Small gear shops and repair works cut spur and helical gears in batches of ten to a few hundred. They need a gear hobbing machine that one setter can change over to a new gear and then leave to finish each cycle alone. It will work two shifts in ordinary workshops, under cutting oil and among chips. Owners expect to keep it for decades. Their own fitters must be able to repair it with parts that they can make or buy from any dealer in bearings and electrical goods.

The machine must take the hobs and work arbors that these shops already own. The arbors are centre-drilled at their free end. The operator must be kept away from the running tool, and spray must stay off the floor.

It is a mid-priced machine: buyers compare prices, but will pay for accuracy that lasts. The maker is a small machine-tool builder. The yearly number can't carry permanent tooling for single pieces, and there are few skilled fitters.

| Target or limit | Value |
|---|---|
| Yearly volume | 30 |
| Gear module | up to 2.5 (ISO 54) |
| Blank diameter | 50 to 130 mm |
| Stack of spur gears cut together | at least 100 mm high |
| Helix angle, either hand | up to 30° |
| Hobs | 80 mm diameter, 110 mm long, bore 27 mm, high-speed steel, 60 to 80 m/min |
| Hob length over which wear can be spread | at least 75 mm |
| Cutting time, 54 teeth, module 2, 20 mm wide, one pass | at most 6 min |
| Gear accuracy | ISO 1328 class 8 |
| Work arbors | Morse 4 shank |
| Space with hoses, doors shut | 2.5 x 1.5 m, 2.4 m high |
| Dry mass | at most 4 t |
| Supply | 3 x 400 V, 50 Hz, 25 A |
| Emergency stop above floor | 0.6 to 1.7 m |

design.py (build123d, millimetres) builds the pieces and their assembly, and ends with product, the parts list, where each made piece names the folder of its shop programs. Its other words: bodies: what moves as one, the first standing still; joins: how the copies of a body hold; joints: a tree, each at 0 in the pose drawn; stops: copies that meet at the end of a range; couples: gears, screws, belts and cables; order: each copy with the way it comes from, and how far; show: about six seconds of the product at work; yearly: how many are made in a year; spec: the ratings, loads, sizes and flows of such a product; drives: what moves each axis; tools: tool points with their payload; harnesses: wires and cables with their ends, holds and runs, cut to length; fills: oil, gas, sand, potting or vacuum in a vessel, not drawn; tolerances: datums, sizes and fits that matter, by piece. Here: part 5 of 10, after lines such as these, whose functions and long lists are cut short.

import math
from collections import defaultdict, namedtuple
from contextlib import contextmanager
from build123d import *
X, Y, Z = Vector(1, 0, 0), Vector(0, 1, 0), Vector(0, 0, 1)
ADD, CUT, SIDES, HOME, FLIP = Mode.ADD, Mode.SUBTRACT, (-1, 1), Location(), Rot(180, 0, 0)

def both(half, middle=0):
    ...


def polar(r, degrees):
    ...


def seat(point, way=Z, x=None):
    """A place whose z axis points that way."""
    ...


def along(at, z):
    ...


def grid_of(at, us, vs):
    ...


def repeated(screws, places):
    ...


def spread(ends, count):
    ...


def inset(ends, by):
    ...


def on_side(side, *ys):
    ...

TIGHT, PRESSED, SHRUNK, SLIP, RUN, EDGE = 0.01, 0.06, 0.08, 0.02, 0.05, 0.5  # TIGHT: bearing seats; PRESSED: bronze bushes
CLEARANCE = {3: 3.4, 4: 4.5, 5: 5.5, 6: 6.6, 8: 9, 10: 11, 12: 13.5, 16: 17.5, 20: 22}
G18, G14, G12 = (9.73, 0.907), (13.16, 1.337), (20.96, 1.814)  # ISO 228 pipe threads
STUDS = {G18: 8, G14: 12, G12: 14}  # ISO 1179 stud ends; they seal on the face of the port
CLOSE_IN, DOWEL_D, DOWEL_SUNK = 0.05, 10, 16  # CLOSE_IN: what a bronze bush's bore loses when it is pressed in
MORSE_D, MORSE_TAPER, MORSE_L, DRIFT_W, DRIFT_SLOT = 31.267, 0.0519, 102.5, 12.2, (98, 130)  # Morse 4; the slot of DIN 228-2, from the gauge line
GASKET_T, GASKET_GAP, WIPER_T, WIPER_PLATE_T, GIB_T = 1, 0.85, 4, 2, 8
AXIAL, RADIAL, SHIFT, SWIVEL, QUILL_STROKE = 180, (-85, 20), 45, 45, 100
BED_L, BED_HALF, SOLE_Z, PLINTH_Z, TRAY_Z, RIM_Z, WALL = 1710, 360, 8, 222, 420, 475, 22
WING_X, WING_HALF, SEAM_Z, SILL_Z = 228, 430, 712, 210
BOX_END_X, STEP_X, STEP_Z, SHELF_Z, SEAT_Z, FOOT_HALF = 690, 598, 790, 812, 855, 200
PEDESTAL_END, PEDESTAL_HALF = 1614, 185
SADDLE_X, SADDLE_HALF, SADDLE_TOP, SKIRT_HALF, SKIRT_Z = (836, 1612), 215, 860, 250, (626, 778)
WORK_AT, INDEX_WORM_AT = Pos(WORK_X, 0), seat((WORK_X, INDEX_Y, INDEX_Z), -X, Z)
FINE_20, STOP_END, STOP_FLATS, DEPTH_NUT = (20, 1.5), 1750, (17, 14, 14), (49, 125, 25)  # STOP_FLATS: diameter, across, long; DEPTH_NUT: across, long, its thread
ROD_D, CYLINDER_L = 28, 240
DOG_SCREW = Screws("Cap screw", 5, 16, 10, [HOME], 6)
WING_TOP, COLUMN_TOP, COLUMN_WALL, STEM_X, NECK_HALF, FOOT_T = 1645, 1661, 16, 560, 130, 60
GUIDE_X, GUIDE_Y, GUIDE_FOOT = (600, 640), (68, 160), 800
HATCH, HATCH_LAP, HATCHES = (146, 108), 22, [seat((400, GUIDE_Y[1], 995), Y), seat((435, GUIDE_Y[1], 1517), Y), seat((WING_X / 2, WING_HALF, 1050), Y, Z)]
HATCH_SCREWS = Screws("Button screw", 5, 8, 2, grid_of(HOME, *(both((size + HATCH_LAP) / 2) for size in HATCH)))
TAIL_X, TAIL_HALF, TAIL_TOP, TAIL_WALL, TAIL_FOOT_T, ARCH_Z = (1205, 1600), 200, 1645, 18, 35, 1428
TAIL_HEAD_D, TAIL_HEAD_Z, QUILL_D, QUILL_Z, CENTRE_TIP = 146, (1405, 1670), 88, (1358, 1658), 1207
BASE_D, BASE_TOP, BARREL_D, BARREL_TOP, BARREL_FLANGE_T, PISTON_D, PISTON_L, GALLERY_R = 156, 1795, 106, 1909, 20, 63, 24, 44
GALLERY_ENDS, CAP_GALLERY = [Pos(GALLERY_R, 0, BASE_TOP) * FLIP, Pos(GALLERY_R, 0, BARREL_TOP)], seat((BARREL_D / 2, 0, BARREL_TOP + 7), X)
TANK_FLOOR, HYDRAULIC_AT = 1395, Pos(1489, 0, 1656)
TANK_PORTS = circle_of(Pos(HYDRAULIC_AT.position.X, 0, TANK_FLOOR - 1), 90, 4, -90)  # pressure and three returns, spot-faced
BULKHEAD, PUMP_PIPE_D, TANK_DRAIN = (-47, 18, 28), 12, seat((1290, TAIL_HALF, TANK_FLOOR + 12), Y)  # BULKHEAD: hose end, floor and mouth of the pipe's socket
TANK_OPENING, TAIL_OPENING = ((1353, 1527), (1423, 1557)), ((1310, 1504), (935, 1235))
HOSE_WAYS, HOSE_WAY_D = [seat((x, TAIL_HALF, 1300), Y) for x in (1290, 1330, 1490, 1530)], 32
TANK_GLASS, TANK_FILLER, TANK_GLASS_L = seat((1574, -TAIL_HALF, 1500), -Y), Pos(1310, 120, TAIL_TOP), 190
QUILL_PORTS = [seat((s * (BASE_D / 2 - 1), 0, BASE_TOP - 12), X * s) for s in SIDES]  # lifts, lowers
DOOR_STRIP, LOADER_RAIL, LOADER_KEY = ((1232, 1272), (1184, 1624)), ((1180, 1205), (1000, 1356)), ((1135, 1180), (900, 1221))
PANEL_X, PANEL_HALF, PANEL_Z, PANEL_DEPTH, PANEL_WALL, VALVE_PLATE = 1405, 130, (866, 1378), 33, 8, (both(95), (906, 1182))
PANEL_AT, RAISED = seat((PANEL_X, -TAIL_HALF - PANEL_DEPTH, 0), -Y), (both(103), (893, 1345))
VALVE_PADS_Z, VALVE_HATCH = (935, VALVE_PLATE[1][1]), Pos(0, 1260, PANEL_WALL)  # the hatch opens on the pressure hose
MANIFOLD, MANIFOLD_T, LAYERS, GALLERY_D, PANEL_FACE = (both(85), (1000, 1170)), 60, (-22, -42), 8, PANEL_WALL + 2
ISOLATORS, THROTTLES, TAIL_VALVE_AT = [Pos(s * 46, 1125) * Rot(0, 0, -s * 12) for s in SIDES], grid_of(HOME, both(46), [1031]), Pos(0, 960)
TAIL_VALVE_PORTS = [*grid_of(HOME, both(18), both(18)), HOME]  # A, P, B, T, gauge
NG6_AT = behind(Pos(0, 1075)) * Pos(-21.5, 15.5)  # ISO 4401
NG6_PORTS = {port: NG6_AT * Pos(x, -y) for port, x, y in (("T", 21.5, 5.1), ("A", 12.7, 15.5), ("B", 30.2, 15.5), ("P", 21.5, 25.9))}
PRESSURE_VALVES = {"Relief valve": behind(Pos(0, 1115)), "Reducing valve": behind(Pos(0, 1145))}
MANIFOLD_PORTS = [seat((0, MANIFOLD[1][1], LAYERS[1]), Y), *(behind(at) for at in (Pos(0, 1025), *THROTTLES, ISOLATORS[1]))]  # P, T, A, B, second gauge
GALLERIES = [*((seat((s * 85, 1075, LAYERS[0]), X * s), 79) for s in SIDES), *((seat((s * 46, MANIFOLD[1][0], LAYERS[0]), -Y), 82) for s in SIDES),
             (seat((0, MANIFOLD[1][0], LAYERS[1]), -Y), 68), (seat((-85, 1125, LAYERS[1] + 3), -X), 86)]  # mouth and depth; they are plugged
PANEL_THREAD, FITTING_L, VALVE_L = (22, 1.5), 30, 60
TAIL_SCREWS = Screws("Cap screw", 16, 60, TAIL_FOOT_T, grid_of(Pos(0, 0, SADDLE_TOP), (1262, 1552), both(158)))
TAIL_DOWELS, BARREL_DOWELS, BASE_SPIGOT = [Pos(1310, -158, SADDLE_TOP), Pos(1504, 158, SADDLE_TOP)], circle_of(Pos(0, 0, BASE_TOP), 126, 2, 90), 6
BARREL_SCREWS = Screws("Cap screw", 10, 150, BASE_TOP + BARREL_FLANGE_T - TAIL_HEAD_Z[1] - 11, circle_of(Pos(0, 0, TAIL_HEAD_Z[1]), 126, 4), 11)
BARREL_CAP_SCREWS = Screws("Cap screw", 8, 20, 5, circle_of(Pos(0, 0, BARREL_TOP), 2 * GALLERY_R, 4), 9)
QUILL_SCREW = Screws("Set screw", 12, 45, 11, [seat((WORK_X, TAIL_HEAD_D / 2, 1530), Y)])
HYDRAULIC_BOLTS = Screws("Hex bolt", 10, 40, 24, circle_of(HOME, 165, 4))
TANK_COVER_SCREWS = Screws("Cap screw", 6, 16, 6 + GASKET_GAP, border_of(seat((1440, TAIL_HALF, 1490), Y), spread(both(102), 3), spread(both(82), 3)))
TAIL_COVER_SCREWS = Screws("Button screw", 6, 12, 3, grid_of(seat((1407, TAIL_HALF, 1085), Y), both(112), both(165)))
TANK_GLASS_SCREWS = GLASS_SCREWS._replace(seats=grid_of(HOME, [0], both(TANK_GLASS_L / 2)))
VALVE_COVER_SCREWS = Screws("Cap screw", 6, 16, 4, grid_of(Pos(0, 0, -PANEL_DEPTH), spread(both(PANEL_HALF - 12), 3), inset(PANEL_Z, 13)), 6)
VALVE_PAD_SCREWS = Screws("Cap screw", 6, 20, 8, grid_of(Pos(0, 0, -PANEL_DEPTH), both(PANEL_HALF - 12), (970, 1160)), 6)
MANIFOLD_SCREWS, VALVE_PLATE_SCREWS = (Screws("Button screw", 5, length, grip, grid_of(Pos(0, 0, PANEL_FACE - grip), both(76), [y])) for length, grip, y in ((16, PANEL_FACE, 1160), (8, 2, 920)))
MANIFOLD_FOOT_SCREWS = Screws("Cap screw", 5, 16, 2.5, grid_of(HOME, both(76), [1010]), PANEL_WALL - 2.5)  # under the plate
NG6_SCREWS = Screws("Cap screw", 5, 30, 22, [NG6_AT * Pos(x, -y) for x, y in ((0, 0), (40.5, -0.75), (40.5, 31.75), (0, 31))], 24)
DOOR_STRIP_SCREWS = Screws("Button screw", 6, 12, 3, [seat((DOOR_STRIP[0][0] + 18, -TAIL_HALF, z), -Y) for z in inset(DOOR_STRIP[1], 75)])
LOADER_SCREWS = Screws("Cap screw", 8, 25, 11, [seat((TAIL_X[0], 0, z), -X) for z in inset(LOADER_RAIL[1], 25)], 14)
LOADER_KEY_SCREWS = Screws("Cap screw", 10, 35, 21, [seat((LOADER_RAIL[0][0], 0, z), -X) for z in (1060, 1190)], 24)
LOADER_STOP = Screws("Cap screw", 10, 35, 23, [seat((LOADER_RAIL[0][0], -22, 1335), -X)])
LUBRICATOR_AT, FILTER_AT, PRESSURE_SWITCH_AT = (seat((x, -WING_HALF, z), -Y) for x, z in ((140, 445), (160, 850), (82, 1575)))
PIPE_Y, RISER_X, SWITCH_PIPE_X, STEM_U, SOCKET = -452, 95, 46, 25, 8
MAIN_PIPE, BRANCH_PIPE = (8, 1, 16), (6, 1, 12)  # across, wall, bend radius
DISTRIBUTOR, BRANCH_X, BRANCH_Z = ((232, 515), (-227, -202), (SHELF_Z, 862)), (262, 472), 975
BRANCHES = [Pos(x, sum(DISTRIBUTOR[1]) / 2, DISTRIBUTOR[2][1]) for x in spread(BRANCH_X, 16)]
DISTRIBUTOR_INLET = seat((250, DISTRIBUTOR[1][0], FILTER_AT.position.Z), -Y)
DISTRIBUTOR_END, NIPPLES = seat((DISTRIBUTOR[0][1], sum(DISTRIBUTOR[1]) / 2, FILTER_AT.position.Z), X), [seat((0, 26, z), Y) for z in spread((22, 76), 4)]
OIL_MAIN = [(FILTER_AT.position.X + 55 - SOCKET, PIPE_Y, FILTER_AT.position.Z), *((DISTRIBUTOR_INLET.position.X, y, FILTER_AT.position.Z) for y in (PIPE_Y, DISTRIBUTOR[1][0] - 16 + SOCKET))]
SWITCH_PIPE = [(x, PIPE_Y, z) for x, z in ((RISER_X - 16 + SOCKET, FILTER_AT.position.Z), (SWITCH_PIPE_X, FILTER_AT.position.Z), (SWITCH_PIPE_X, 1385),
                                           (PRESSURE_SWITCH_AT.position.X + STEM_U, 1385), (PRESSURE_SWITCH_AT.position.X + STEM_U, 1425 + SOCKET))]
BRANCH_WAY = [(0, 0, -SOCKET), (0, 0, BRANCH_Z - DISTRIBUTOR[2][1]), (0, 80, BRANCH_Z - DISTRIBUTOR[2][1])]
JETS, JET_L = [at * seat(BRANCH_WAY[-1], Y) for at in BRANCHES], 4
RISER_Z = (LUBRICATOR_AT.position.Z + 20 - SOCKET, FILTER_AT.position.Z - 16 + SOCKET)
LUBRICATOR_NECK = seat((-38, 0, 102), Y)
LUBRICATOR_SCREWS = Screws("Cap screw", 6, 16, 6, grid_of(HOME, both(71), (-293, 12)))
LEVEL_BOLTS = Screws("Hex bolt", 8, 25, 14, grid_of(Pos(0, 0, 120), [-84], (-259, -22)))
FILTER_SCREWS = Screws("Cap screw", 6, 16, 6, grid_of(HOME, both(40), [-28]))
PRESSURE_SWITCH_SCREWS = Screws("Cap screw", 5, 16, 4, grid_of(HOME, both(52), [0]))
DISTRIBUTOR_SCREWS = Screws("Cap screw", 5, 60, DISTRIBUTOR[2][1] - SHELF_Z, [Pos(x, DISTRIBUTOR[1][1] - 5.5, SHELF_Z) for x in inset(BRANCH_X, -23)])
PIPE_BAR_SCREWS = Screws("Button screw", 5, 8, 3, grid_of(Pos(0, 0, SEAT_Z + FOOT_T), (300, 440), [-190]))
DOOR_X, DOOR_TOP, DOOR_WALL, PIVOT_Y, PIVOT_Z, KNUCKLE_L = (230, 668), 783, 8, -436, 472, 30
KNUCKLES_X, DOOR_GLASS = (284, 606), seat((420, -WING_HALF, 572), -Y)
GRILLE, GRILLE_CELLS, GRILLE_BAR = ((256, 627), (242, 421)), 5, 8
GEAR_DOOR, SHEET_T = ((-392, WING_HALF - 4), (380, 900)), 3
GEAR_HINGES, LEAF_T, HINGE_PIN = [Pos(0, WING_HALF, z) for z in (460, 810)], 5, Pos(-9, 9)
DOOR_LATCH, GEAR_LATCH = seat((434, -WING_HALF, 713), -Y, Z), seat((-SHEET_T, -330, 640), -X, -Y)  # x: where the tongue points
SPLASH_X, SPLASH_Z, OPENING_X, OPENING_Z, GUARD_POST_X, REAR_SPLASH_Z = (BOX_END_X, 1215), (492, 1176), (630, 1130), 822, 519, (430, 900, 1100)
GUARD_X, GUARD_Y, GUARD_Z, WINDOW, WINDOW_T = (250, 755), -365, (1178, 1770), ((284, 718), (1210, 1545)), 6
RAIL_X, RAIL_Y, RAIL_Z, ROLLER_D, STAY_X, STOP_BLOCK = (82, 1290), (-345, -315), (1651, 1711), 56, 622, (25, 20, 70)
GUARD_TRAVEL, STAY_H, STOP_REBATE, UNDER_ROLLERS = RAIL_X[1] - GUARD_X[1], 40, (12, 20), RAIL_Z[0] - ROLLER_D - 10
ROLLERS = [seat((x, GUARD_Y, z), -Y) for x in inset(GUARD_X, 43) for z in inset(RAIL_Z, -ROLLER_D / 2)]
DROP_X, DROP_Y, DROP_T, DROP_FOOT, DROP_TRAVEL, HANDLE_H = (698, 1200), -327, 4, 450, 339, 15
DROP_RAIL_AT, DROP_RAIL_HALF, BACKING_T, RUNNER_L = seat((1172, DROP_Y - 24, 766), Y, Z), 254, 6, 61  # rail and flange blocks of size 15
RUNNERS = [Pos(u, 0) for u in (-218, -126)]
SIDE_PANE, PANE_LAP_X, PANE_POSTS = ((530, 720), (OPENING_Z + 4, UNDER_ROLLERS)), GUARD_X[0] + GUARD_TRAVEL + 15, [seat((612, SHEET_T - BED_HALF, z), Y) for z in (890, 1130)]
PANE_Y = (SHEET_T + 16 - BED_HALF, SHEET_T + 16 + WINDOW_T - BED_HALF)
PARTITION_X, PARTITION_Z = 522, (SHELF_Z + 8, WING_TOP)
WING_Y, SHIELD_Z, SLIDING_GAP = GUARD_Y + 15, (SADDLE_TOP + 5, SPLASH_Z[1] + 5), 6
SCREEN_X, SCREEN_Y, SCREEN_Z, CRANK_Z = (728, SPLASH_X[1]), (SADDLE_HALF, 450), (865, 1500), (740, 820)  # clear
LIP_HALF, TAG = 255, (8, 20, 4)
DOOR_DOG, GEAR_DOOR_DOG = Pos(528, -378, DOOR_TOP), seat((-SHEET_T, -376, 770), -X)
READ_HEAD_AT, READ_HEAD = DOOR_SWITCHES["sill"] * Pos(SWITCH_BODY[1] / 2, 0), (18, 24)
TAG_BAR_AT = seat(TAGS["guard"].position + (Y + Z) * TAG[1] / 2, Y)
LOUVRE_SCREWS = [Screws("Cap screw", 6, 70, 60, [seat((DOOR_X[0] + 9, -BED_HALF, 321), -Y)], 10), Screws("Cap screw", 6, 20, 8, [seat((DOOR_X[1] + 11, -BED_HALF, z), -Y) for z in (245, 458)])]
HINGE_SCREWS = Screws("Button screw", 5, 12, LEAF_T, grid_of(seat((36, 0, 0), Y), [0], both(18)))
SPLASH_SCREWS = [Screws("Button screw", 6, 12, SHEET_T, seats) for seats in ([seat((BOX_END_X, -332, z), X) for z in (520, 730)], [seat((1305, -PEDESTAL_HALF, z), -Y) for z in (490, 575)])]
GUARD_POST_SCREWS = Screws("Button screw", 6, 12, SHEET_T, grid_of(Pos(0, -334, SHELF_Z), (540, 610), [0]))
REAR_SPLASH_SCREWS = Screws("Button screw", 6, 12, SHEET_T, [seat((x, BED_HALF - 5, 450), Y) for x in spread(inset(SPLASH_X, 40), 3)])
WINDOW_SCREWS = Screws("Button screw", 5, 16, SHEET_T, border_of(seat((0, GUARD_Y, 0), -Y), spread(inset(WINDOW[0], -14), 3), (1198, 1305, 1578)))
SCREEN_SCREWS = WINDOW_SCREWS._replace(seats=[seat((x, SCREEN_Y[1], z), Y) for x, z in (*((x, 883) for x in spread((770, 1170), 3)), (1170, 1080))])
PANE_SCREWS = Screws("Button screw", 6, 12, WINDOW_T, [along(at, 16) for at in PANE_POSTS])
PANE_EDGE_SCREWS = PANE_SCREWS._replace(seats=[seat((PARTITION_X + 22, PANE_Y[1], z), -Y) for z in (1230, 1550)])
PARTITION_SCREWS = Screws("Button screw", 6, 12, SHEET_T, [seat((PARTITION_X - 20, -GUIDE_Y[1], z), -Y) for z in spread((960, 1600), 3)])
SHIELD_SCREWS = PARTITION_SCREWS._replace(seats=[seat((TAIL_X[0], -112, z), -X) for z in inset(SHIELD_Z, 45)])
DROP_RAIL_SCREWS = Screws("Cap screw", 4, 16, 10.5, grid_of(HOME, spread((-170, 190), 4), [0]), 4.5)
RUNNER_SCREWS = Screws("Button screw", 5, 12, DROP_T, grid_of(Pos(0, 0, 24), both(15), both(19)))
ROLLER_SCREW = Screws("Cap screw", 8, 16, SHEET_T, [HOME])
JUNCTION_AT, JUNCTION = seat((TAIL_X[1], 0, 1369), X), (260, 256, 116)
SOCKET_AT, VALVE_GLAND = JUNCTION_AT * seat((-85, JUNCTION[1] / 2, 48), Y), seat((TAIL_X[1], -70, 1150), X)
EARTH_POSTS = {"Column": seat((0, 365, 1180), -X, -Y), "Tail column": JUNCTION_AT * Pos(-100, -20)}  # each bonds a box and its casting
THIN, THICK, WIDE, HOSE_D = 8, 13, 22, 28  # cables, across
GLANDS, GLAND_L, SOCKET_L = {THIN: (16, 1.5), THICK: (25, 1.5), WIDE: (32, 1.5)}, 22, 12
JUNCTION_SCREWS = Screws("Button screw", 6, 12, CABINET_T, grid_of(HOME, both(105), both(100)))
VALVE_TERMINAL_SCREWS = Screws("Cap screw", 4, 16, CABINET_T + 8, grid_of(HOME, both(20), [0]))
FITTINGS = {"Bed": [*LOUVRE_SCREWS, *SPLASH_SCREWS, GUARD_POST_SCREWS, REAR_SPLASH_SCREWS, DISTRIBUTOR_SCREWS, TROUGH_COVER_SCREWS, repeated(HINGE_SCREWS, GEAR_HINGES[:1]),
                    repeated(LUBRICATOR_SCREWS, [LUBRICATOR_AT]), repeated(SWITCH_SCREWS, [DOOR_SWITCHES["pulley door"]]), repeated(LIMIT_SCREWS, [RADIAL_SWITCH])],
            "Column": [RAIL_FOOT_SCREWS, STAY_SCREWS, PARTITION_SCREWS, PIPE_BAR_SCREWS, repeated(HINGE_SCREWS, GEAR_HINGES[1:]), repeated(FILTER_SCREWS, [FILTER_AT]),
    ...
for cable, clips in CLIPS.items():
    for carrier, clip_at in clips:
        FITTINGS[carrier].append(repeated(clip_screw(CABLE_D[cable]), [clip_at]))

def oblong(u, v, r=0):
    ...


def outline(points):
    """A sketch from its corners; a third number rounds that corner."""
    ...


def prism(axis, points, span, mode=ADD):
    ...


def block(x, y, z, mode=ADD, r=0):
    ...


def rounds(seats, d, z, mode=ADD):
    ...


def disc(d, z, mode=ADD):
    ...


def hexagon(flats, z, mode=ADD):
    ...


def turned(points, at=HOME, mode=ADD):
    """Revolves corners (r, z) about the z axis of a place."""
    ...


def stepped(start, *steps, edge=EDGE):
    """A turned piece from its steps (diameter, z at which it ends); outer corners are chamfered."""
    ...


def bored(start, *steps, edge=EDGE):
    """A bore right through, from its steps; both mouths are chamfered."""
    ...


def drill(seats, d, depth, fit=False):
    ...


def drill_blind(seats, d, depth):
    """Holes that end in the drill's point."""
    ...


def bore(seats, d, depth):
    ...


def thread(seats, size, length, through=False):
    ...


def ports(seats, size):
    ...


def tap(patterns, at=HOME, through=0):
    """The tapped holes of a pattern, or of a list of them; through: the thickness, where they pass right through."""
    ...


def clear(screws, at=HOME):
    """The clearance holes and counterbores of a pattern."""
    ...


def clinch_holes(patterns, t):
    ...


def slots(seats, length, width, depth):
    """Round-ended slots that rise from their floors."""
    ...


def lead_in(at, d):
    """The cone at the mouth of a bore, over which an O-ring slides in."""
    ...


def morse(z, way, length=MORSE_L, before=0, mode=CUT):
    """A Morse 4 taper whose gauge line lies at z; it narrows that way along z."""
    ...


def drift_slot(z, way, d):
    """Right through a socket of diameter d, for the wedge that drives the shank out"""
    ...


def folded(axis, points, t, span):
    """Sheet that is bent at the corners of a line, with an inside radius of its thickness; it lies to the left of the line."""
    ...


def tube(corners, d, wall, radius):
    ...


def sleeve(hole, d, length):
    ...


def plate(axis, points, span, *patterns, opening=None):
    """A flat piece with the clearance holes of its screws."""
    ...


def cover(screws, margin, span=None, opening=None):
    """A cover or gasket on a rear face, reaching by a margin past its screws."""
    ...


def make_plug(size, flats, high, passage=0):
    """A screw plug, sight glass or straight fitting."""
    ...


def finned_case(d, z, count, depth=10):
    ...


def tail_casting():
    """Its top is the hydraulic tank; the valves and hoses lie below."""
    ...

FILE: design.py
def make_tail_column(casting=None):
    with BuildPart() as part:
        add(casting or tail_casting())
        bore([along(WORK_AT, TAIL_HEAD_Z[1])], QUILL_D, TAIL_HEAD_Z[1] - TAIL_HEAD_Z[0])
        bore([HYDRAULIC_AT], 130, 48)
        drill([at * FLIP for at in TAIL_SCREWS.seats], CLEARANCE[TAIL_SCREWS.d], TAIL_FOOT_T)
        drill(HOSE_WAYS, HOSE_WAY_D, TAIL_WALL)
        drill(grid_of(TANK_GLASS, [-6], both(75)), 6, TAIL_WALL + 1)
        drill([along(at, 1) for at in TANK_PORTS], 33, 1)
        thread(TANK_PORTS, G12, TAIL_WALL - 1, True)
        thread([TANK_DRAIN], G12, TAIL_WALL + 10, True)
        bore([at * FLIP for at in TAIL_DOWELS], DOWEL_D, TAIL_FOOT_T)
        thread([TANK_FILLER], G12, TAIL_WALL, True)
        thread([VALVE_GLAND], GLANDS[THIN], TAIL_WALL, True)
        thread([EARTH_POSTS["Tail column"]], 6, 10)
        tap(QUILL_SCREW, through=30)
        tap([TANK_COVER_SCREWS, TAIL_COVER_SCREWS, DOOR_STRIP_SCREWS, SHIELD_SCREWS, LOADER_SCREWS])
        for screws, at in ((BARREL_SCREWS, WORK_AT), (HYDRAULIC_BOLTS, HYDRAULIC_AT), (TANK_GLASS_SCREWS, TANK_GLASS), ([VALVE_COVER_SCREWS, VALVE_PAD_SCREWS], PANEL_AT),
                           (JUNCTION_SCREWS, JUNCTION_AT), (VALVE_TERMINAL_SCREWS, JUNCTION_AT)):
            tap(screws, at)
    return part.part


def make_tank_cover():
    return cover(TANK_COVER_SCREWS, 10, (GASKET_GAP, TANK_COVER_SCREWS.grip))


def make_tank_gasket():
    return cover(TANK_COVER_SCREWS, 10, (0, GASKET_T), TANK_OPENING)


def make_tail_cover():
    return cover(TAIL_COVER_SCREWS, 11)


def make_door_strip():
    """Its wing reaches to the shut guard, and is notched for the guard's roller."""
    (left, right), (_, top) = DOOR_STRIP
    with BuildPart() as part:
        folded(Z, [(right, WING_Y), (right, -TAIL_HALF), (left, -TAIL_HALF)], SHEET_T, DOOR_STRIP[1])
        block((left, right), (WING_Y, RAIL_Y[1] + 7), (UNDER_ROLLERS, top), CUT)
        clear(DOOR_STRIP_SCREWS)
    return part.part


def make_tail_shield():
    """Its front slides past the edge of the splash guard, and its shelf over the top"""
    left, right, (foot, top) = TAIL_X[0] - SHEET_T, DOOR_STRIP[0][1], SHIELD_Z
    with BuildPart() as part:
        folded(Z, [(left, -95), (left, -SKIRT_HALF), (right, -SKIRT_HALF), (right, -TAIL_HALF - 2)], SHEET_T, (foot, top - 9))
        folded(X, [(WING_Y, top - SHEET_T), (-SKIRT_HALF, top - SHEET_T), (-SKIRT_HALF, foot)], SHEET_T, inset((left, right), 9))
        block((left, right + 12), (WING_Y, -SKIRT_HALF - SLIDING_GAP), (top - SHEET_T, top), r=3)
        clear(SHIELD_SCREWS)
    return part.part


def make_loader_rail():
    with BuildPart() as part:
        prism(Y, oblong(*LOADER_RAIL), both(40))
        clear(LOADER_SCREWS)
        tap([LOADER_KEY_SCREWS, LOADER_STOP])
    return part.part


def make_loader_key():
    return plate(Y, oblong(*LOADER_KEY), both(15), LOADER_KEY_SCREWS)


def make_quill():
    """Morse 4 socket, whose drift slot lies open when the quill is down; the screw in its groove keeps it from turning."""
    with BuildPart() as part:
        stepped(QUILL_Z[0], (QUILL_D - 2 * SLIP, QUILL_Z[1]), edge=1.5)
        morse(QUILL_Z[0], 1, MORSE_L + 4)
        drift_slot([QUILL_Z[0] + z for z in DRIFT_SLOT], Y, QUILL_D)
        thread([Pos(0, 0, QUILL_Z[1])], FINE_20, 28)
        slots([seat((0, QUILL_D / 2 - 6, QUILL_SCREW.seats[0].position.Z + QUILL_STROKE / 2), Y, Z)], QUILL_STROKE + 16, QUILL_SCREW.d + 0.2, 6.5)
    return part.part


def make_live_centre():
    with BuildPart() as part:
        stepped(CENTRE_TIP + 45, (40, CENTRE_TIP + 55), (54, QUILL_Z[0] - 3), edge=2)
        morse(QUILL_Z[0], 1, before=3, mode=ADD)
        turned([(0, CENTRE_TIP), (13, CENTRE_TIP + 13 / math.tan(math.radians(30))), (13, CENTRE_TIP + 100), (0, CENTRE_TIP + 100)])
    return part.part


def make_tail_piston():
    low = BARREL_TOP - PISTON_L
    with BuildPart() as part:
        stepped(QUILL_Z[1] - 25, (FINE_20[0], QUILL_Z[1] - 3), (17.5, QUILL_Z[1]), (ROD_D - RUN, low), (40, low + 1),
                (PISTON_D - 0.06, low + 15), (PISTON_D - 5, low + 19), (PISTON_D - 0.06, BARREL_TOP))
    return part.part


def make_cylinder_base():
    floor, groove = BARREL_TOP - PISTON_L - QUILL_STROKE, BASE_TOP - 30
    with BuildPart() as part:
        stepped(TAIL_HEAD_Z[1] - BASE_SPIGOT, (QUILL_D - SLIP, TAIL_HEAD_Z[1]), (BASE_D, BASE_TOP), edge=1)
        bored(TAIL_HEAD_Z[1] - BASE_SPIGOT, (60, groove - 25), (ROD_D, groove), (ROD_D + 5, groove + 4), (ROD_D, floor), (PISTON_D + 1, BASE_TOP))
        drill([at * FLIP for at in BARREL_SCREWS.seats], CLEARANCE[BARREL_SCREWS.d], BASE_TOP - TAIL_HEAD_Z[1])
        drill([along(at, 1) for at in QUILL_PORTS], 20, 1)
        ports(QUILL_PORTS, G14)
        bore(BARREL_DOWELS, DOWEL_D, 14)
        for at, r in zip(QUILL_PORTS, (22, GALLERY_R)):
            drill_blind([at], 7, BASE_D / 2 - r + 1)
        drill_blind([Pos(GALLERY_R, 0, BASE_TOP)], 5, 12)
        drill([seat((0, BASE_D / 2, TAIL_HEAD_Z[1] + 15), Y)], 6, BASE_D / 2 - 28)  # vents the room over the quill
    return part.part


def make_cylinder_barrel():
    """A gallery in its wall leads the oil over the piston."""
    with BuildPart() as part:
        stepped(BASE_TOP, (BASE_D, BASE_TOP + BARREL_FLANGE_T), (BARREL_D, BARREL_TOP), edge=1)
        bored(BASE_TOP, (PISTON_D + 8, BASE_TOP + 2.4), (PISTON_D, BARREL_TOP - 2.4), (PISTON_D + 8, BARREL_TOP))
        lead_in(Pos(0, 0, BASE_TOP + 2.4) * FLIP, PISTON_D)
        drill(GALLERY_ENDS[1:], 5, BARREL_TOP - BASE_TOP)
        drill(GALLERY_ENDS, 10, 1.5)
        bore([at * FLIP for at in BARREL_DOWELS], DOWEL_D, BARREL_FLANGE_T)
        clear(BARREL_SCREWS._replace(grip=BARREL_FLANGE_T - BARREL_SCREWS.sunk), Pos(0, 0, BASE_TOP - TAIL_HEAD_Z[1]))
        tap(BARREL_CAP_SCREWS)
    return part.part


def make_cylinder_cap():
    with BuildPart() as part:
        stepped(BARREL_TOP, (BARREL_D, BARREL_TOP + BARREL_CAP_SCREWS.grip + BARREL_CAP_SCREWS.sunk), edge=1)
        drill([Pos(0, 0, BARREL_TOP) * FLIP], 40, 1)
        drill_blind([Pos(r, 0, BARREL_TOP) * FLIP for r in (15, GALLERY_R)], 5, 7)
        drill_blind([CAP_GALLERY], 5, BARREL_D / 2 - 15)
        clear(BARREL_CAP_SCREWS)
    return part.part


def make_hydraulic_pump():
    """Bell housing, coupling, vane pump, strainer and pressure pipe, for an IEC 90 B5 motor. At 40 bar its compensator cuts the flow to what the cylinders take."""
    port = (HYDRAULIC_AT.inverse() * TANK_PORTS[0]).position
    with BuildPart() as part:
        stepped(port.Z + 16, (50, -195), (22, -170), (84, -95), (130 - RUN, 0), (200, 12))
        rounds([seat((0, 0, -130), Y)], 26, (0, 60))
        bore([Pos(0, 0, 12)], 130, 4)
        bore([Pos(0, 0, 12)], 24, 51)
        tube([(0, -20, -130), (0, port.Y, -130), port + Z * BULKHEAD[1]], PUMP_PIPE_D, 0, 16)
        rounds([Pos(port)], PUMP_PIPE_D - 3, (BULKHEAD[1], 80), CUT)
        clear(HYDRAULIC_BOLTS)
    return part.part


def make_bulkhead_union():
    """One body leads through the tank's floor: a cutting ring and nut above, a hose nipple below."""
    end, floor, mouth = BULKHEAD
    with BuildPart() as part:
        add(make_plug(G12, 27, 12))
        hexagon(22, (12, mouth))
        disc(15, (end, 0))
        disc(PUMP_PIPE_D, (floor, mouth), CUT)
        disc(8, (end, mouth), CUT)
    return part.part


def make_hydraulic_motor():
    with BuildPart() as part:
        stepped(-38, (24, 8.5), (130 - SLIP, 12), (200, HYDRAULIC_BOLTS.grip), (110, 70), (140, 84))
        finned_case(186, (84, 245), 32, 13)
        turned([(0, 240), (97, 240), (97, 329, 22), (0, 329)])
        block((70, 122), both(42), (135, 215), r=5)
        rounds([seat((105, 0, 215))], 22, (0, 18))
        clear(HYDRAULIC_BOLTS)
    return part.part


# -------------------- valve panel
def valve_cover_casting():
    with BuildPart() as part:
        block(*RAISED, (-PANEL_DEPTH, PANEL_WALL), r=16)
        fillet(part.edges().group_by(Axis.Z)[-1], 6)
        block(both(PANEL_HALF), PANEL_Z, (-PANEL_DEPTH, VALVE_COVER_SCREWS.grip + VALVE_COVER_SCREWS.sunk - PANEL_DEPTH), r=14)
        block(both(PANEL_HALF), VALVE_PADS_Z, (-PANEL_DEPTH, VALVE_PAD_SCREWS.grip + VALVE_PAD_SCREWS.sunk - PANEL_DEPTH))
        block(*(inset(ends, PANEL_WALL) for ends in RAISED), (-PANEL_DEPTH, 0), CUT, 11)
        block(both(HATCH[0] / 2), both(HATCH[1] / 2, VALVE_HATCH.position.Y), (0, PANEL_WALL), CUT, 20)
    return part.part


def panel_holes(z, depth):
    drill([along(at, z) for at in (*ISOLATORS, *THROTTLES)], 30, depth)
    drill([along(TAIL_VALVE_AT, z)], 22.5, depth)
    drill([along(at, z) for at in MANIFOLD_SCREWS.seats], CLEARANCE[MANIFOLD_SCREWS.d], depth)


def make_valve_cover(casting=None):
    with BuildPart() as part:
        add(casting or valve_cover_casting())
        panel_holes(PANEL_WALL, PANEL_WALL)
        clear(VALVE_COVER_SCREWS)
        clear(VALVE_PAD_SCREWS)
        clear(MANIFOLD_FOOT_SCREWS)
        tap([VALVE_PLATE_SCREWS, repeated(HATCH_SCREWS, [VALVE_HATCH])], through=PANEL_WALL)
    return part.part


def make_valve_plate():
    with BuildPart() as part:
        block(*VALVE_PLATE, (PANEL_WALL, PANEL_FACE), r=8)
        panel_holes(PANEL_FACE, VALVE_PLATE_SCREWS.grip)
        clear(VALVE_PLATE_SCREWS)
    return part.part


def make_manifold():
    """P comes down the middle to reducing, relief and infeed valves and the first gauge; A and B pass the throttles."""
    with BuildPart() as part:
        block(*MANIFOLD, (-MANIFOLD_T, 0))
        ports([*ISOLATORS, *THROTTLES, *PRESSURE_VALVES.values()], G12)
        drill([*ISOLATORS, *THROTTLES], 12, 48)
        drill([*PRESSURE_VALVES.values(), MANIFOLD_PORTS[1]], 10, MANIFOLD_T + LAYERS[1] + 5)
        ports(MANIFOLD_PORTS, G14)
        drill_blind(MANIFOLD_PORTS[:1], GALLERY_D, round(MANIFOLD[1][1] - NG6_PORTS["P"].position.Y) + 3)
        for port, at in NG6_PORTS.items():
            drill([at], 6.5, MANIFOLD_T + LAYERS[port in "TP"] + 1)
        for at, depth in GALLERIES:
            ports([at], G18)
            drill([at], GALLERY_D - 0.5 * (at.position.Y > MANIFOLD[1][0]), depth)
        drill([NG6_AT * Pos(33, -31.75)], 4, 5)
        tap(NG6_SCREWS)
        tap([MANIFOLD_SCREWS, MANIFOLD_FOOT_SCREWS])
    return part.part


def cartridge_valve(*steps):
    """Its neck passes through the panel and presses its captive seal on the manifold."""
    stepped(-40, (12 - RUN, -STUDS[G12]), (G12[0], 0), (29, PANEL_FACE + EDGE), *steps, edge=1)


def make_throttle_valve():
    with BuildPart() as part:
        cartridge_valve((52, 16), (24, 22), (42, 44))
    return part.part


def make_gauge_isolator():
    with BuildPart() as part:
        cartridge_valve((56, 16), (30, 44), (10, 50), (22, 60))
        rounds([seat((0, 0, 30), Y)], 18, (0, 44))
        prism(Y, [(u, 30 + v) for u, v in (polar(11, 60 * k) for k in range(6))], (29, 44))  # swivel nut: the gauge needn't turn
        rounds([seat((0, 0, 30), Y)], G14[0], (31, 44), CUT)
    return part.part


DIAL_AT = seat((0, -12, 48), -Y)  # on a gauge whose stem stands on the origin


def make_gauge():
    with BuildPart() as part:
        add(make_plug(G14, 14, 20))
        rounds([DIAL_AT], 63, (-24, 3))
        rounds([DIAL_AT], 56, (0, 3), CUT)
        rounds([DIAL_AT], 6, (0, 2.5))
        extrude(along(DIAL_AT, 1) * outline([(-8, -6), (-6, -8), (17, 17)]), 1)
    return part.part


def make_tail_valve():
    with BuildPart() as part:
        block(both(32), both(32), (18 - MANIFOLD_T, 0), r=6)
        rounds(TAIL_VALVE_PORTS, 15, (-MANIFOLD_T, 0))
        disc(PANEL_THREAD[0], (0, PANEL_FACE + 10))
    return part.part


def make_valve_lever():
    lever = seat((0, 0, PANEL_FACE + 24), Vector(polar(1, 225)), Z)
    with BuildPart() as part:
        stepped(PANEL_FACE, (56, PANEL_FACE + 12), (40, PANEL_FACE + 36), edge=1.5)
        rounds([lever], 7, (-42, 40))
        with Locations(along(lever, 44)):
            Sphere(11)
        disc(PANEL_THREAD[0], (PANEL_FACE, PANEL_FACE + 11), CUT)
    return part.part


def make_infeed_valve():
    """With both solenoids off it shuts the pressure port, and the saddle stands."""
    middle = NG6_PORTS["A"].position.Y
    with BuildPart() as part:
        block(both(33), both(23, middle), (-MANIFOLD_T - 46, -MANIFOLD_T), r=3)
        rounds([seat((0, middle, -MANIFOLD_T - 24), X)], 44, both(95))
        for s in SIDES:
            block(on_side(s, 45, 75), both(15, middle), (-MANIFOLD_T - 75, -MANIFOLD_T - 40))
        block(both(45), both(8, middle), (-MANIFOLD_T - 68, -MANIFOLD_T - 52))
        clear(NG6_SCREWS)
    return part.part


# -------------------- lubrication
def bent_pipe(corners, sizes):
    with BuildPart() as part:
        tube(corners, *sizes)
    return part.part


def make_oil_main():
    return bent_pipe(OIL_MAIN, MAIN_PIPE)


def make_switch_pipe():
    return bent_pipe(SWITCH_PIPE, MAIN_PIPE)


def make_oil_pipe():
    return bent_pipe(BRANCH_WAY, BRANCH_PIPE)


def make_riser_pipe():
    return sleeve(MAIN_PIPE[0] - 2 * MAIN_PIPE[1], MAIN_PIPE[0], RISER_Z[1] - RISER_Z[0])


def make_oil_distributor():
    with BuildPart() as part:
        block(*DISTRIBUTOR)
        drill([DISTRIBUTOR_END], 5, DISTRIBUTOR[0][1] - DISTRIBUTOR_INLET.position.X + 2)
        ports([DISTRIBUTOR_INLET, DISTRIBUTOR_END], G18)
        drill(BRANCHES, BRANCH_PIPE[0] + 0.1, DISTRIBUTOR[2][1] - DISTRIBUTOR_END.position.Z)
        clear(DISTRIBUTOR_SCREWS)
    return part.part


def make_pipe_bar():
    z = SEAT_Z + FOOT_T
    with BuildPart() as part:
        block(inset(BRANCH_X, -12), (DISTRIBUTOR[1][0] + 4, -182), (z, z + PIPE_BAR_SCREWS.grip), r=3)
        drill([along(at, z + PIPE_BAR_SCREWS.grip - at.position.Z) for at in BRANCHES], 6.5, PIPE_BAR_SCREWS.grip)
        clear(PIPE_BAR_SCREWS)
    return part.part


def unions(seats, length):
    """Compression unions for the main pipe, with their mouths on the seats."""
    rounds(seats, 15, (-length, 0))
    rounds(seats, MAIN_PIPE[0], (-SOCKET, 0), CUT)


def make_metering_jet():
    with BuildPart() as part:
        stepped(-SOCKET, (BRANCH_PIPE[0] - 2 * BRANCH_PIPE[1] - RUN, 0), (BRANCH_PIPE[0], JET_L))
        disc(1, (-SOCKET, JET_L), CUT)
    return part.part


def make_pipe_union():
    with BuildPart() as part:
        add(make_plug(G18, 14, 16, 5))
        disc(MAIN_PIPE[0], (16 - SOCKET, 16), CUT)
    return part.part


def make_oil_branch():
    with BuildPart() as part:
        add(make_plug(G18, 14, 12))
        block(both(8), both(8), (12, 84), r=2)
        rounds(NIPPLES, 10, (-20, 0))
    return part.part


def make_pipe_tee():
    with BuildPart() as part:
        Box(16, 16, 16)
        rounds([seat((0, 0, 0), X)], G18[0], (0, FILTER_AT.position.X - 45 - RISER_X + 8))
        unions([seat(way * 16, way) for way in (-X, -Z)], 9)
    return part.part


def make_gauge_elbow():
    with BuildPart() as part:
        add(make_plug(G18, 14, 20))
        block(both(10), (-10, 14), (18, 38), r=3)
        rounds([seat((0, 14, 28), Y)], G14[0], (-13, 0), CUT)
    return part.part


def make_lubricator():
    with BuildPart() as part:
        block(both(79), (-307, 22), (0, LUBRICATOR_SCREWS.grip), r=8)
        prism(Y, [(-62, 6), (62, 6), (62, 130, 10), (-62, 130, 10)], (-275, 0))
        block((-106, -52), (-275, -5), (100, 120), r=4)
        turned([(0, 0), (36, 0), (36, 14), (24, 14), (24, 35), (34, 35), (34, 115, 8), (12, 115), (12, 121), (0, 121)], seat((20, 0, 70), Y))
        block((45, 68), (45, 85), (52, 88), r=3)
        unions([seat((RISER_X - LUBRICATOR_AT.position.X, 20, -WING_HALF - PIPE_Y), Y)], 20)
        rounds([LUBRICATOR_NECK], G12[0], (-10, 0), CUT)
        clear(LUBRICATOR_SCREWS)
        tap(LEVEL_BOLTS)
    return part.part


def make_lubricator_cap():
    with BuildPart() as part:
        turned([(0, -8), (G12[0] / 2, -8), (G12[0] / 2, 0), (20, 0), (20, 48), (27, 48), (27, 66, 4), (0, 66)])
    return part.part


LEVEL_WINDOW = (-95, -73), (-240, -45)


def level_pane(front, mode=ADD):
    block(*(inset(ends, -4) for ends in LEVEL_WINDOW), (120, 126), mode, 12)
    block(*LEVEL_WINDOW, (120, front), mode, 8)


def make_lubricator_gauge():
    with BuildPart() as part:
        block((-106, -62), (-275, -5), (120, 134), r=4)
        level_pane(134, CUT)
        clear(LEVEL_BOLTS)
    return part.part


def make_lubricator_glass():
    with BuildPart() as part:
        level_pane(133)
    return part.part


def make_oil_filter():
    off_wall = -WING_HALF - PIPE_Y
    with BuildPart() as part:
        block(both(48), (-38, -18), (0, FILTER_SCREWS.grip), r=6)
        block(both(30), (-38, 14), (0, 40), r=6)
        turned([(0, -122), (31, -122, 26), (31, -45), (37, -45), (37, 20, 12), (4, 20), (4, 46), (0, 46)], seat((0, 0, 48), Y))
        block(both(24), (44, 55), both(4, 48), r=2)
        rounds([seat((0, 0, off_wall), X)], 26, both(45))
        unions([seat((55, 0, off_wall), X)], 11)
        rounds([seat((-45, 0, off_wall), -X)], G18[0], (-9, 0), CUT)
        clear(FILTER_SCREWS)
    return part.part


def make_pressure_switch():
    mouth = seat((STEM_U, SWITCH_PIPE[-1][2] - SOCKET - PRESSURE_SWITCH_AT.position.Z, -WING_HALF - PIPE_Y), -Y)
    with BuildPart() as part:
        block(both(45), both(44), (0, 52), r=6)
        chamfer(part.edges().group_by(Axis.Z)[-1], 3)
        block(both(60), both(8), (0, PRESSURE_SWITCH_SCREWS.grip), r=6)
        # The cover with its four screws
        block(both(46), both(45), (38, 46), r=7)
        rounds(grid_of(HOME, both(35), both(34)), 7, (52, 54))
        rounds([seat((STEM_U, 44, 24), Y)], 14, (0, 14))  # cap of the setting screw
        rounds([mouth], 38, (-107, -60))
        rounds([mouth], 28, (-60, -38))
        unions([mouth], 38)
        rounds([seat((-24, -44, 40), -Y)], 18, (0, 22))
        clear(PRESSURE_SWITCH_SCREWS)
    return part.part


# -------------------- doors
def knuckles(section, way):
    """They lie outward (1) or inward (-1) of each hinge's middle; the section is drawn about the pin."""
    for s, x in zip(SIDES, KNUCKLES_X):
        prism(X, [(PIVOT_Y + p[0], PIVOT_Z + p[1], *p[2:]) for p in section], [x + s * way * d for d in (0.2, KNUCKLE_L)])


def pin_holes(offset):
    return [seat((x + s * offset, PIVOT_Y, PIVOT_Z), X * s) for s, x in zip(SIDES, KNUCKLES_X)]


def pulley_door_casting():
    """The heels of its knuckles hold it level when it is let down."""
    shape = lambda by: [(DOOR_X[0] + by, PIVOT_Z + 2), (DOOR_X[1] - by, PIVOT_Z + 2), (DOOR_X[1] - by, DOOR_TOP - by, 35 - by), (DOOR_X[0] + by, DOOR_TOP - by)]
    with BuildPart() as part:
        for by, mode in ((0, ADD), (DOOR_WALL, CUT)):
            with BuildPart(mode=mode) as form:
                prism(Y, shape(by), (by - WING_HALF, -BED_HALF))
                fillet([e for e in form.edges().group_by(Axis.Y)[0] if e.center().Z > PIVOT_Z + 3 and e.center().X > DOOR_X[0] + by + 1], 20 - by)
        knuckles([(-11, -6), (5.5, -6, 5.5), (5.5, 2), (10, 2), (10, 9), (-11, 6, 6)], -1)
    return part.part


def make_pulley_door(casting=None):
    with BuildPart() as part:
        add(casting or pulley_door_casting())
        drill(pin_holes(-0.2), 6.2, KNUCKLE_L - 0.2)
        drill([DOOR_LATCH], 22.5, DOOR_WALL)
        thread([DOOR_GLASS], G12, DOOR_WALL, True)
        tap(DOG_SCREW, DOOR_DOG, DOOR_WALL)
    return part.part


def louvre_casting():
    z = SILL_Z + 5, PIVOT_Z - 2
    columns, rows = (list(zip(edges, edges[1:])) for edges in (spread(inset(ends, GRILLE_BAR / 2), GRILLE_CELLS + 1) for ends in GRILLE))
    with BuildPart() as part:
        prism(Z, [(DOOR_X[0], -BED_HALF), (DOOR_X[0], -WING_HALF), (DOOR_X[1], -WING_HALF, 20), (DOOR_X[1], -BED_HALF - DOOR_WALL), (DOOR_X[1] + 20, -BED_HALF - DOOR_WALL),
                  (DOOR_X[1] + 20, -BED_HALF), (DOOR_X[1] - DOOR_WALL, -BED_HALF), (DOOR_X[1] - DOOR_WALL, 14 - WING_HALF, 12), (DOOR_X[0] + 18, 14 - WING_HALF, 6), (DOOR_X[0] + 18, -BED_HALF)], z)
        prism(Y, oblong(*GRILLE, 4), (-WING_HALF - 4, -WING_HALF))
        for low, high in (inset(row, GRILLE_BAR / 2) for row in rows):
            for column in columns:
                prism(X, [(y - WING_HALF, z) for y, z in ((-4, low), (2, low), (8, high - 8), (14, high - 8), (14, high), (-4, high))], inset(column, GRILLE_BAR / 2), CUT)
        knuckles([(-5.5, -9, 5), (10, -9), (10, -2), (5.5, -2), (5.5, 5.5, 5.4), (-5.5, 5.5, 5.4)], 1)
    return part.part


def make_louvre_cover(casting=None):
    with BuildPart() as part:
        add(casting or louvre_casting())
        bore(pin_holes(KNUCKLE_L), 6, KNUCKLE_L - 0.2)
        for screws in LOUVRE_SCREWS:
            clear(screws)
    return part.part


def make_gear_door():
    with BuildPart() as part:
        prism(X, oblong(*GEAR_DOOR, 12), (-SHEET_T, 0))
        drill([GEAR_LATCH], 22.5, SHEET_T)
        clinch_holes(FITTINGS["Gear door"], SHEET_T)
    return part.part


def make_hinge_frame_leaf():
    with BuildPart() as part:
        block((-4, 48), (0, LEAF_T), both(30))
        rounds([HINGE_PIN], 16, both(30))
        rounds([HINGE_PIN], 19, both(15.1), CUT)
        rounds([HINGE_PIN], 8, both(16))
        clear(HINGE_SCREWS)
    return part.part


def make_hinge_door_leaf():
    with BuildPart() as part:
        prism(Z, [(-SHEET_T, -45), (-SHEET_T, -3), (-6, -1), (-6, 5), (-12, 5), (-SHEET_T - LEAF_T, -45)], both(15))
        rounds([HINGE_PIN], 16, both(15))
        rounds([HINGE_PIN], 8.1, both(15), CUT)
    return part.part


def make_latch_body():
    with BuildPart() as part:
        stepped(-16, (PANEL_THREAD[0], 0), (30, 4))
        disc(10.1, (-16, 4), CUT)
    return part.part


def make_latch_spindle(depth, knob):
    with BuildPart() as part:
        stepped(-depth, (10, -19), (14, -16.1), (10, 4.1), (16, 14))
        disc(6, (-depth, 12 - depth), CUT)
        if knob:
            with Locations(Z * 26):
                Sphere(knob / 2)
    return part.part


def make_latch_tongue(reach, crank=0):
    with BuildPart() as part:
        folded(Y, [(-6, 0), *([(20, 0), (20, -crank)] if crank else []), (reach, -crank)], 4, both(6))
        for s in SIDES:  # ramps that draw the door in
            prism(X, [(s * 2, -crank), (s * 6, -crank), (s * 6, 2 - crank)], (25, reach), CUT)
        drill([Pos(0, 0, 4)], CLEARANCE[6], 4)
    return part.part

# -------------------- guards
def make_front_splash_guard():
    wall_x, flange_z = SPLASH_X[1], (RIM_Z + 3, SKIRT_Z[0] - SLIDING_GAP)
    skirt, flank_y, step_z = -SKIRT_HALF - SLIDING_GAP, -SADDLE_HALF - SLIDING_GAP, (SKIRT_Z[1] + SLIDING_GAP, SHIELD_Z[0] - SLIDING_GAP)
    with BuildPart() as part:
        folded(Z, [(SPLASH_X[0], -318), (SPLASH_X[0], -BED_HALF), (wall_x, -BED_HALF), (wall_x, -PEDESTAL_HALF - SHEET_T), (1320, -PEDESTAL_HALF - SHEET_T)], SHEET_T, (flange_z[0], SPLASH_Z[1]))
        prism(Y, [(SPLASH_X[0], OPENING_Z), (OPENING_X[1], OPENING_Z, 30), (OPENING_X[1], SPLASH_Z[1]), (SPLASH_X[0], SPLASH_Z[1])], (-BED_HALF, -300), CUT)
        block((SPLASH_X[0], wall_x), (-BED_HALF, -318), (flange_z[0], SPLASH_Z[0]), CUT)
        prism(X, [(0, flange_z[1]), (skirt, flange_z[1]), (skirt, step_z[0], 30), (flank_y, step_z[0]), (flank_y, step_z[1]), (skirt, step_z[1]), (skirt, SPLASH_Z[1]), (0, SPLASH_Z[1])],
              (wall_x - SHEET_T, PEDESTAL_END), CUT)
        for screws in SPLASH_SCREWS:
            clear(screws)
        tap(FITTINGS["Front splash guard"], through=SHEET_T)
        drill([READ_HEAD_AT], READ_HEAD[0] + EDGE, SHEET_T)
    return part.part


def make_guard_post():
    with BuildPart() as part:
        folded(X, [(-BED_HALF, SPLASH_Z[1] + 8), (-BED_HALF, SHELF_Z), (-318, SHELF_Z)], SHEET_T, (GUARD_POST_X, OPENING_X[0]))
        prism(Y, [(OPENING_X[0] - 1, OPENING_Z), (OPENING_X[0] + 36, OPENING_Z), (OPENING_X[0] + 36, OPENING_Z + 4), (OPENING_X[0], OPENING_Z + 4, 30), (OPENING_X[0], OPENING_Z + 40), (OPENING_X[0] - 1, OPENING_Z + 40)],
              (-BED_HALF, SHEET_T - BED_HALF))
        clear(GUARD_POST_SCREWS)
        clinch_holes(FITTINGS["Guard post"], SHEET_T)
    return part.part


def make_rear_splash_guard():
    """Cranked outward round the head's overhang"""
    (foot, sill, top), low, high = REAR_SPLASH_Z, BED_HALF - 5 + SHEET_T, SCREEN_Y[1] + SHEET_T
    with BuildPart() as part:
        folded(X, [(low, foot), (low, CRANK_Z[0]), (high, CRANK_Z[1]), (high, top)], SHEET_T, (SPLASH_X[0] + 5, SPLASH_X[1]))
        prism(Y, [(SPLASH_X[0], CRANK_Z[0] - 25), (SCREEN_X[0], CRANK_Z[0] - 25, 8), (SCREEN_X[0], sill), (OPENING_X[1], sill, 30), (OPENING_X[1], top), (SPLASH_X[0], top)], (low - SHEET_T, high), CUT)
        clear(REAR_SPLASH_SCREWS)
        clear(SCREEN_SCREWS)
    return part.part


def make_rear_screen():
    """It closes the work room between hob slide and tail column; the quill's hoses pass through its notch."""
    (left, right), (near, far) = SCREEN_X, SCREEN_Y
    with BuildPart() as part:
        folded(Z, [(right, near), (right, far), (left, far), (left, near)], WINDOW_T, SCREEN_Z)
        prism(X, [(near, 1240), (340, 1240, 20), (340, SCREEN_Z[1]), (near, SCREEN_Z[1])], (right - WINDOW_T, right), CUT)
        drill(SCREEN_SCREWS.seats, SCREEN_SCREWS.d + 1.5, WINDOW_T)
    return part.part


def make_drip_lip():
    """Seal-welded inside a splash guard, it leads the coolant over the bed's rim into the tray"""
    with BuildPart() as part:
        folded(X, [(0, SPLASH_Z[0] + 15), (0, SPLASH_Z[0] - 2), (21, RIM_Z + 4)], 2, both(LIP_HALF))
    return part.part


def make_drip_strip():
    return plate(Y, oblong((713, SPLASH_X[1] - 8), (SPLASH_Z[0] - 8, SPLASH_Z[0] + 12)), (-BED_HALF - 5, -BED_HALF))


def make_sill_strip():
    """The drop door's handle."""
    return plate(Y, oblong((737, 833), (OPENING_Z, OPENING_Z + HANDLE_H)), (DROP_Y - 50, DROP_Y - 5))


def make_drop_door():
    """Of aluminium, light enough for the guide's friction brake to hold it up."""
    back = DROP_Y + DROP_T
    with BuildPart() as part:
        folded(X, [(back, DROP_FOOT), (back, OPENING_Z), (SHEET_T + 2 - BED_HALF, OPENING_Z)], DROP_T, DROP_X)
        for x in ((DROP_X[0], SIDE_PANE[0][1] + 4), (OPENING_X[1] + 10, DROP_X[1])):
            block(x, (-BED_HALF, back), (OPENING_Z - 10, OPENING_Z), CUT)
        clear(repeated(RUNNER_SCREWS, RUNNERS), DROP_RAIL_AT)
    return part.part


def make_side_pane():
    """Above the drop door it reaches behind the shut guard."""
    ((left, right), (foot, top)), step = SIDE_PANE, GUARD_Z[0] + 2
    return plate(Y, [(left, foot, 6), (right, foot, 6), (right, step, 10), (PANE_LAP_X, step, 6), (PANE_LAP_X, top, 6), (left, top, 6)], PANE_Y, PANE_SCREWS, PANE_EDGE_SCREWS)


def make_partition():
    """Its flange carries the side pane, and its valance closes the way of the guard's rollers."""
    x, side, valance = PARTITION_X, -GUIDE_Y[1] - SHEET_T, RAIL_Y[1] + 5
    with BuildPart() as part:
        folded(Z, [(x - 34, side), (x, side), (x, valance + 9)], SHEET_T, PARTITION_Z)
        folded(Z, [(x, valance + 9), (x, PANE_Y[1]), (x + 36, PANE_Y[1])], SHEET_T, (PARTITION_Z[0], UNDER_ROLLERS - 13))
        folded(Z, [(x, valance + 9), (x, valance), (GUARD_X[1], valance)], SHEET_T, (UNDER_ROLLERS - 9, PARTITION_Z[1]))
        block((WING_X, STEP_X), (-FOOT_HALF - 22, 0), (SHELF_Z, SEAT_Z + FOOT_T + 5), CUT)
        clear(PARTITION_SCREWS)
        tap(PANE_EDGE_SCREWS, through=SHEET_T)
    return part.part


def make_rail_backing():
    with BuildPart() as part:
        block(both(DROP_RAIL_HALF), both(12.5), (-BACKING_T, 0))
        tap(DROP_RAIL_SCREWS, through=BACKING_T)
    return part.part


def rail_section(play=0):
    half = [(7.5, 0), (7.5, 5), (5, 7.5), (5, 9), (7.5, 11.5), (7.5, 15 + play)]
    return [(s * (y + play), z) for s in SIDES for y, z in half[::s]]


def make_drop_rail():
    with BuildPart() as part:
        prism(X, rail_section(), both(DROP_RAIL_HALF))
        block((RUNNERS[1].position.X + RUNNER_L / 2 + DROP_TRAVEL, DROP_RAIL_HALF), both(12), (4, 22))
        clear(DROP_RAIL_SCREWS)
    return part.part


def make_runner():
    with BuildPart() as part:
        block(both(RUNNER_L / 2), both(23.5), (4.3, 24), r=2)
        prism(X, rail_section(RUN), both(RUNNER_L), CUT)
        rounds(RUNNER_SCREWS.seats, RUNNER_SCREWS.d, (-11, 0), CUT)
    return part.part


def tag_block(z):
    return plate(Z, oblong(both(TAG[0] / 2), both(TAG[1] / 2)), z)


def make_tag_bar():
    """It reaches over the rail from the sliding guard, and meets the stop when that is open."""
    return tag_block((GUARD_Y - TAG_BAR_AT.position.Y, 0))


def make_stop_block():
    """One stops the open guard; the lip of the other keeps the foot of the shut guard from being pulled out."""
    wide, thick, high = STOP_BLOCK
    with BuildPart() as part:
        block((0, wide), (-thick, 0), (0, high))
        block((0, wide), (-STOP_REBATE[0], 0), (high - STOP_REBATE[1], high), CUT)
    return part.part


def make_guard():
    return plate(Y, oblong(GUARD_X, GUARD_Z, 4), (GUARD_Y - SHEET_T, GUARD_Y), WINDOW_SCREWS, repeated(ROLLER_SCREW, ROLLERS), opening=oblong(*WINDOW, 22))


def make_window():
    with BuildPart() as part:
        prism(Y, oblong(inset(WINDOW[0], -26), (SPLASH_Z[1] + 11, 1590), 6), (GUARD_Y, GUARD_Y + WINDOW_T))
        drill(WINDOW_SCREWS.seats, WINDOW_SCREWS.d + 1.5, WINDOW_T)
    return part.part


def make_guard_handle():
    return bent_pipe([(0, -65, 0), (0, -65, 36), (0, 65, 36), (0, 65, 0)], (14, 0, 14))


def make_guard_roller():
    near, far = (GUARD_Y - y for y in inset(RAIL_Y, -0.2))
    with BuildPart() as part:
        stepped(far - 3, (ROLLER_D + 12, far), (ROLLER_D - RUN, near), (ROLLER_D + 12, near + 3), (20, 0))
        disc(ROLLER_SCREW.d, (-15, 0), CUT)
    return part.part


def box_tube(y, z, x, wall=3):
    return plate(X, oblong(y, z, wall + 2), x, opening=oblong(inset(y, wall), inset(z, wall), 2))
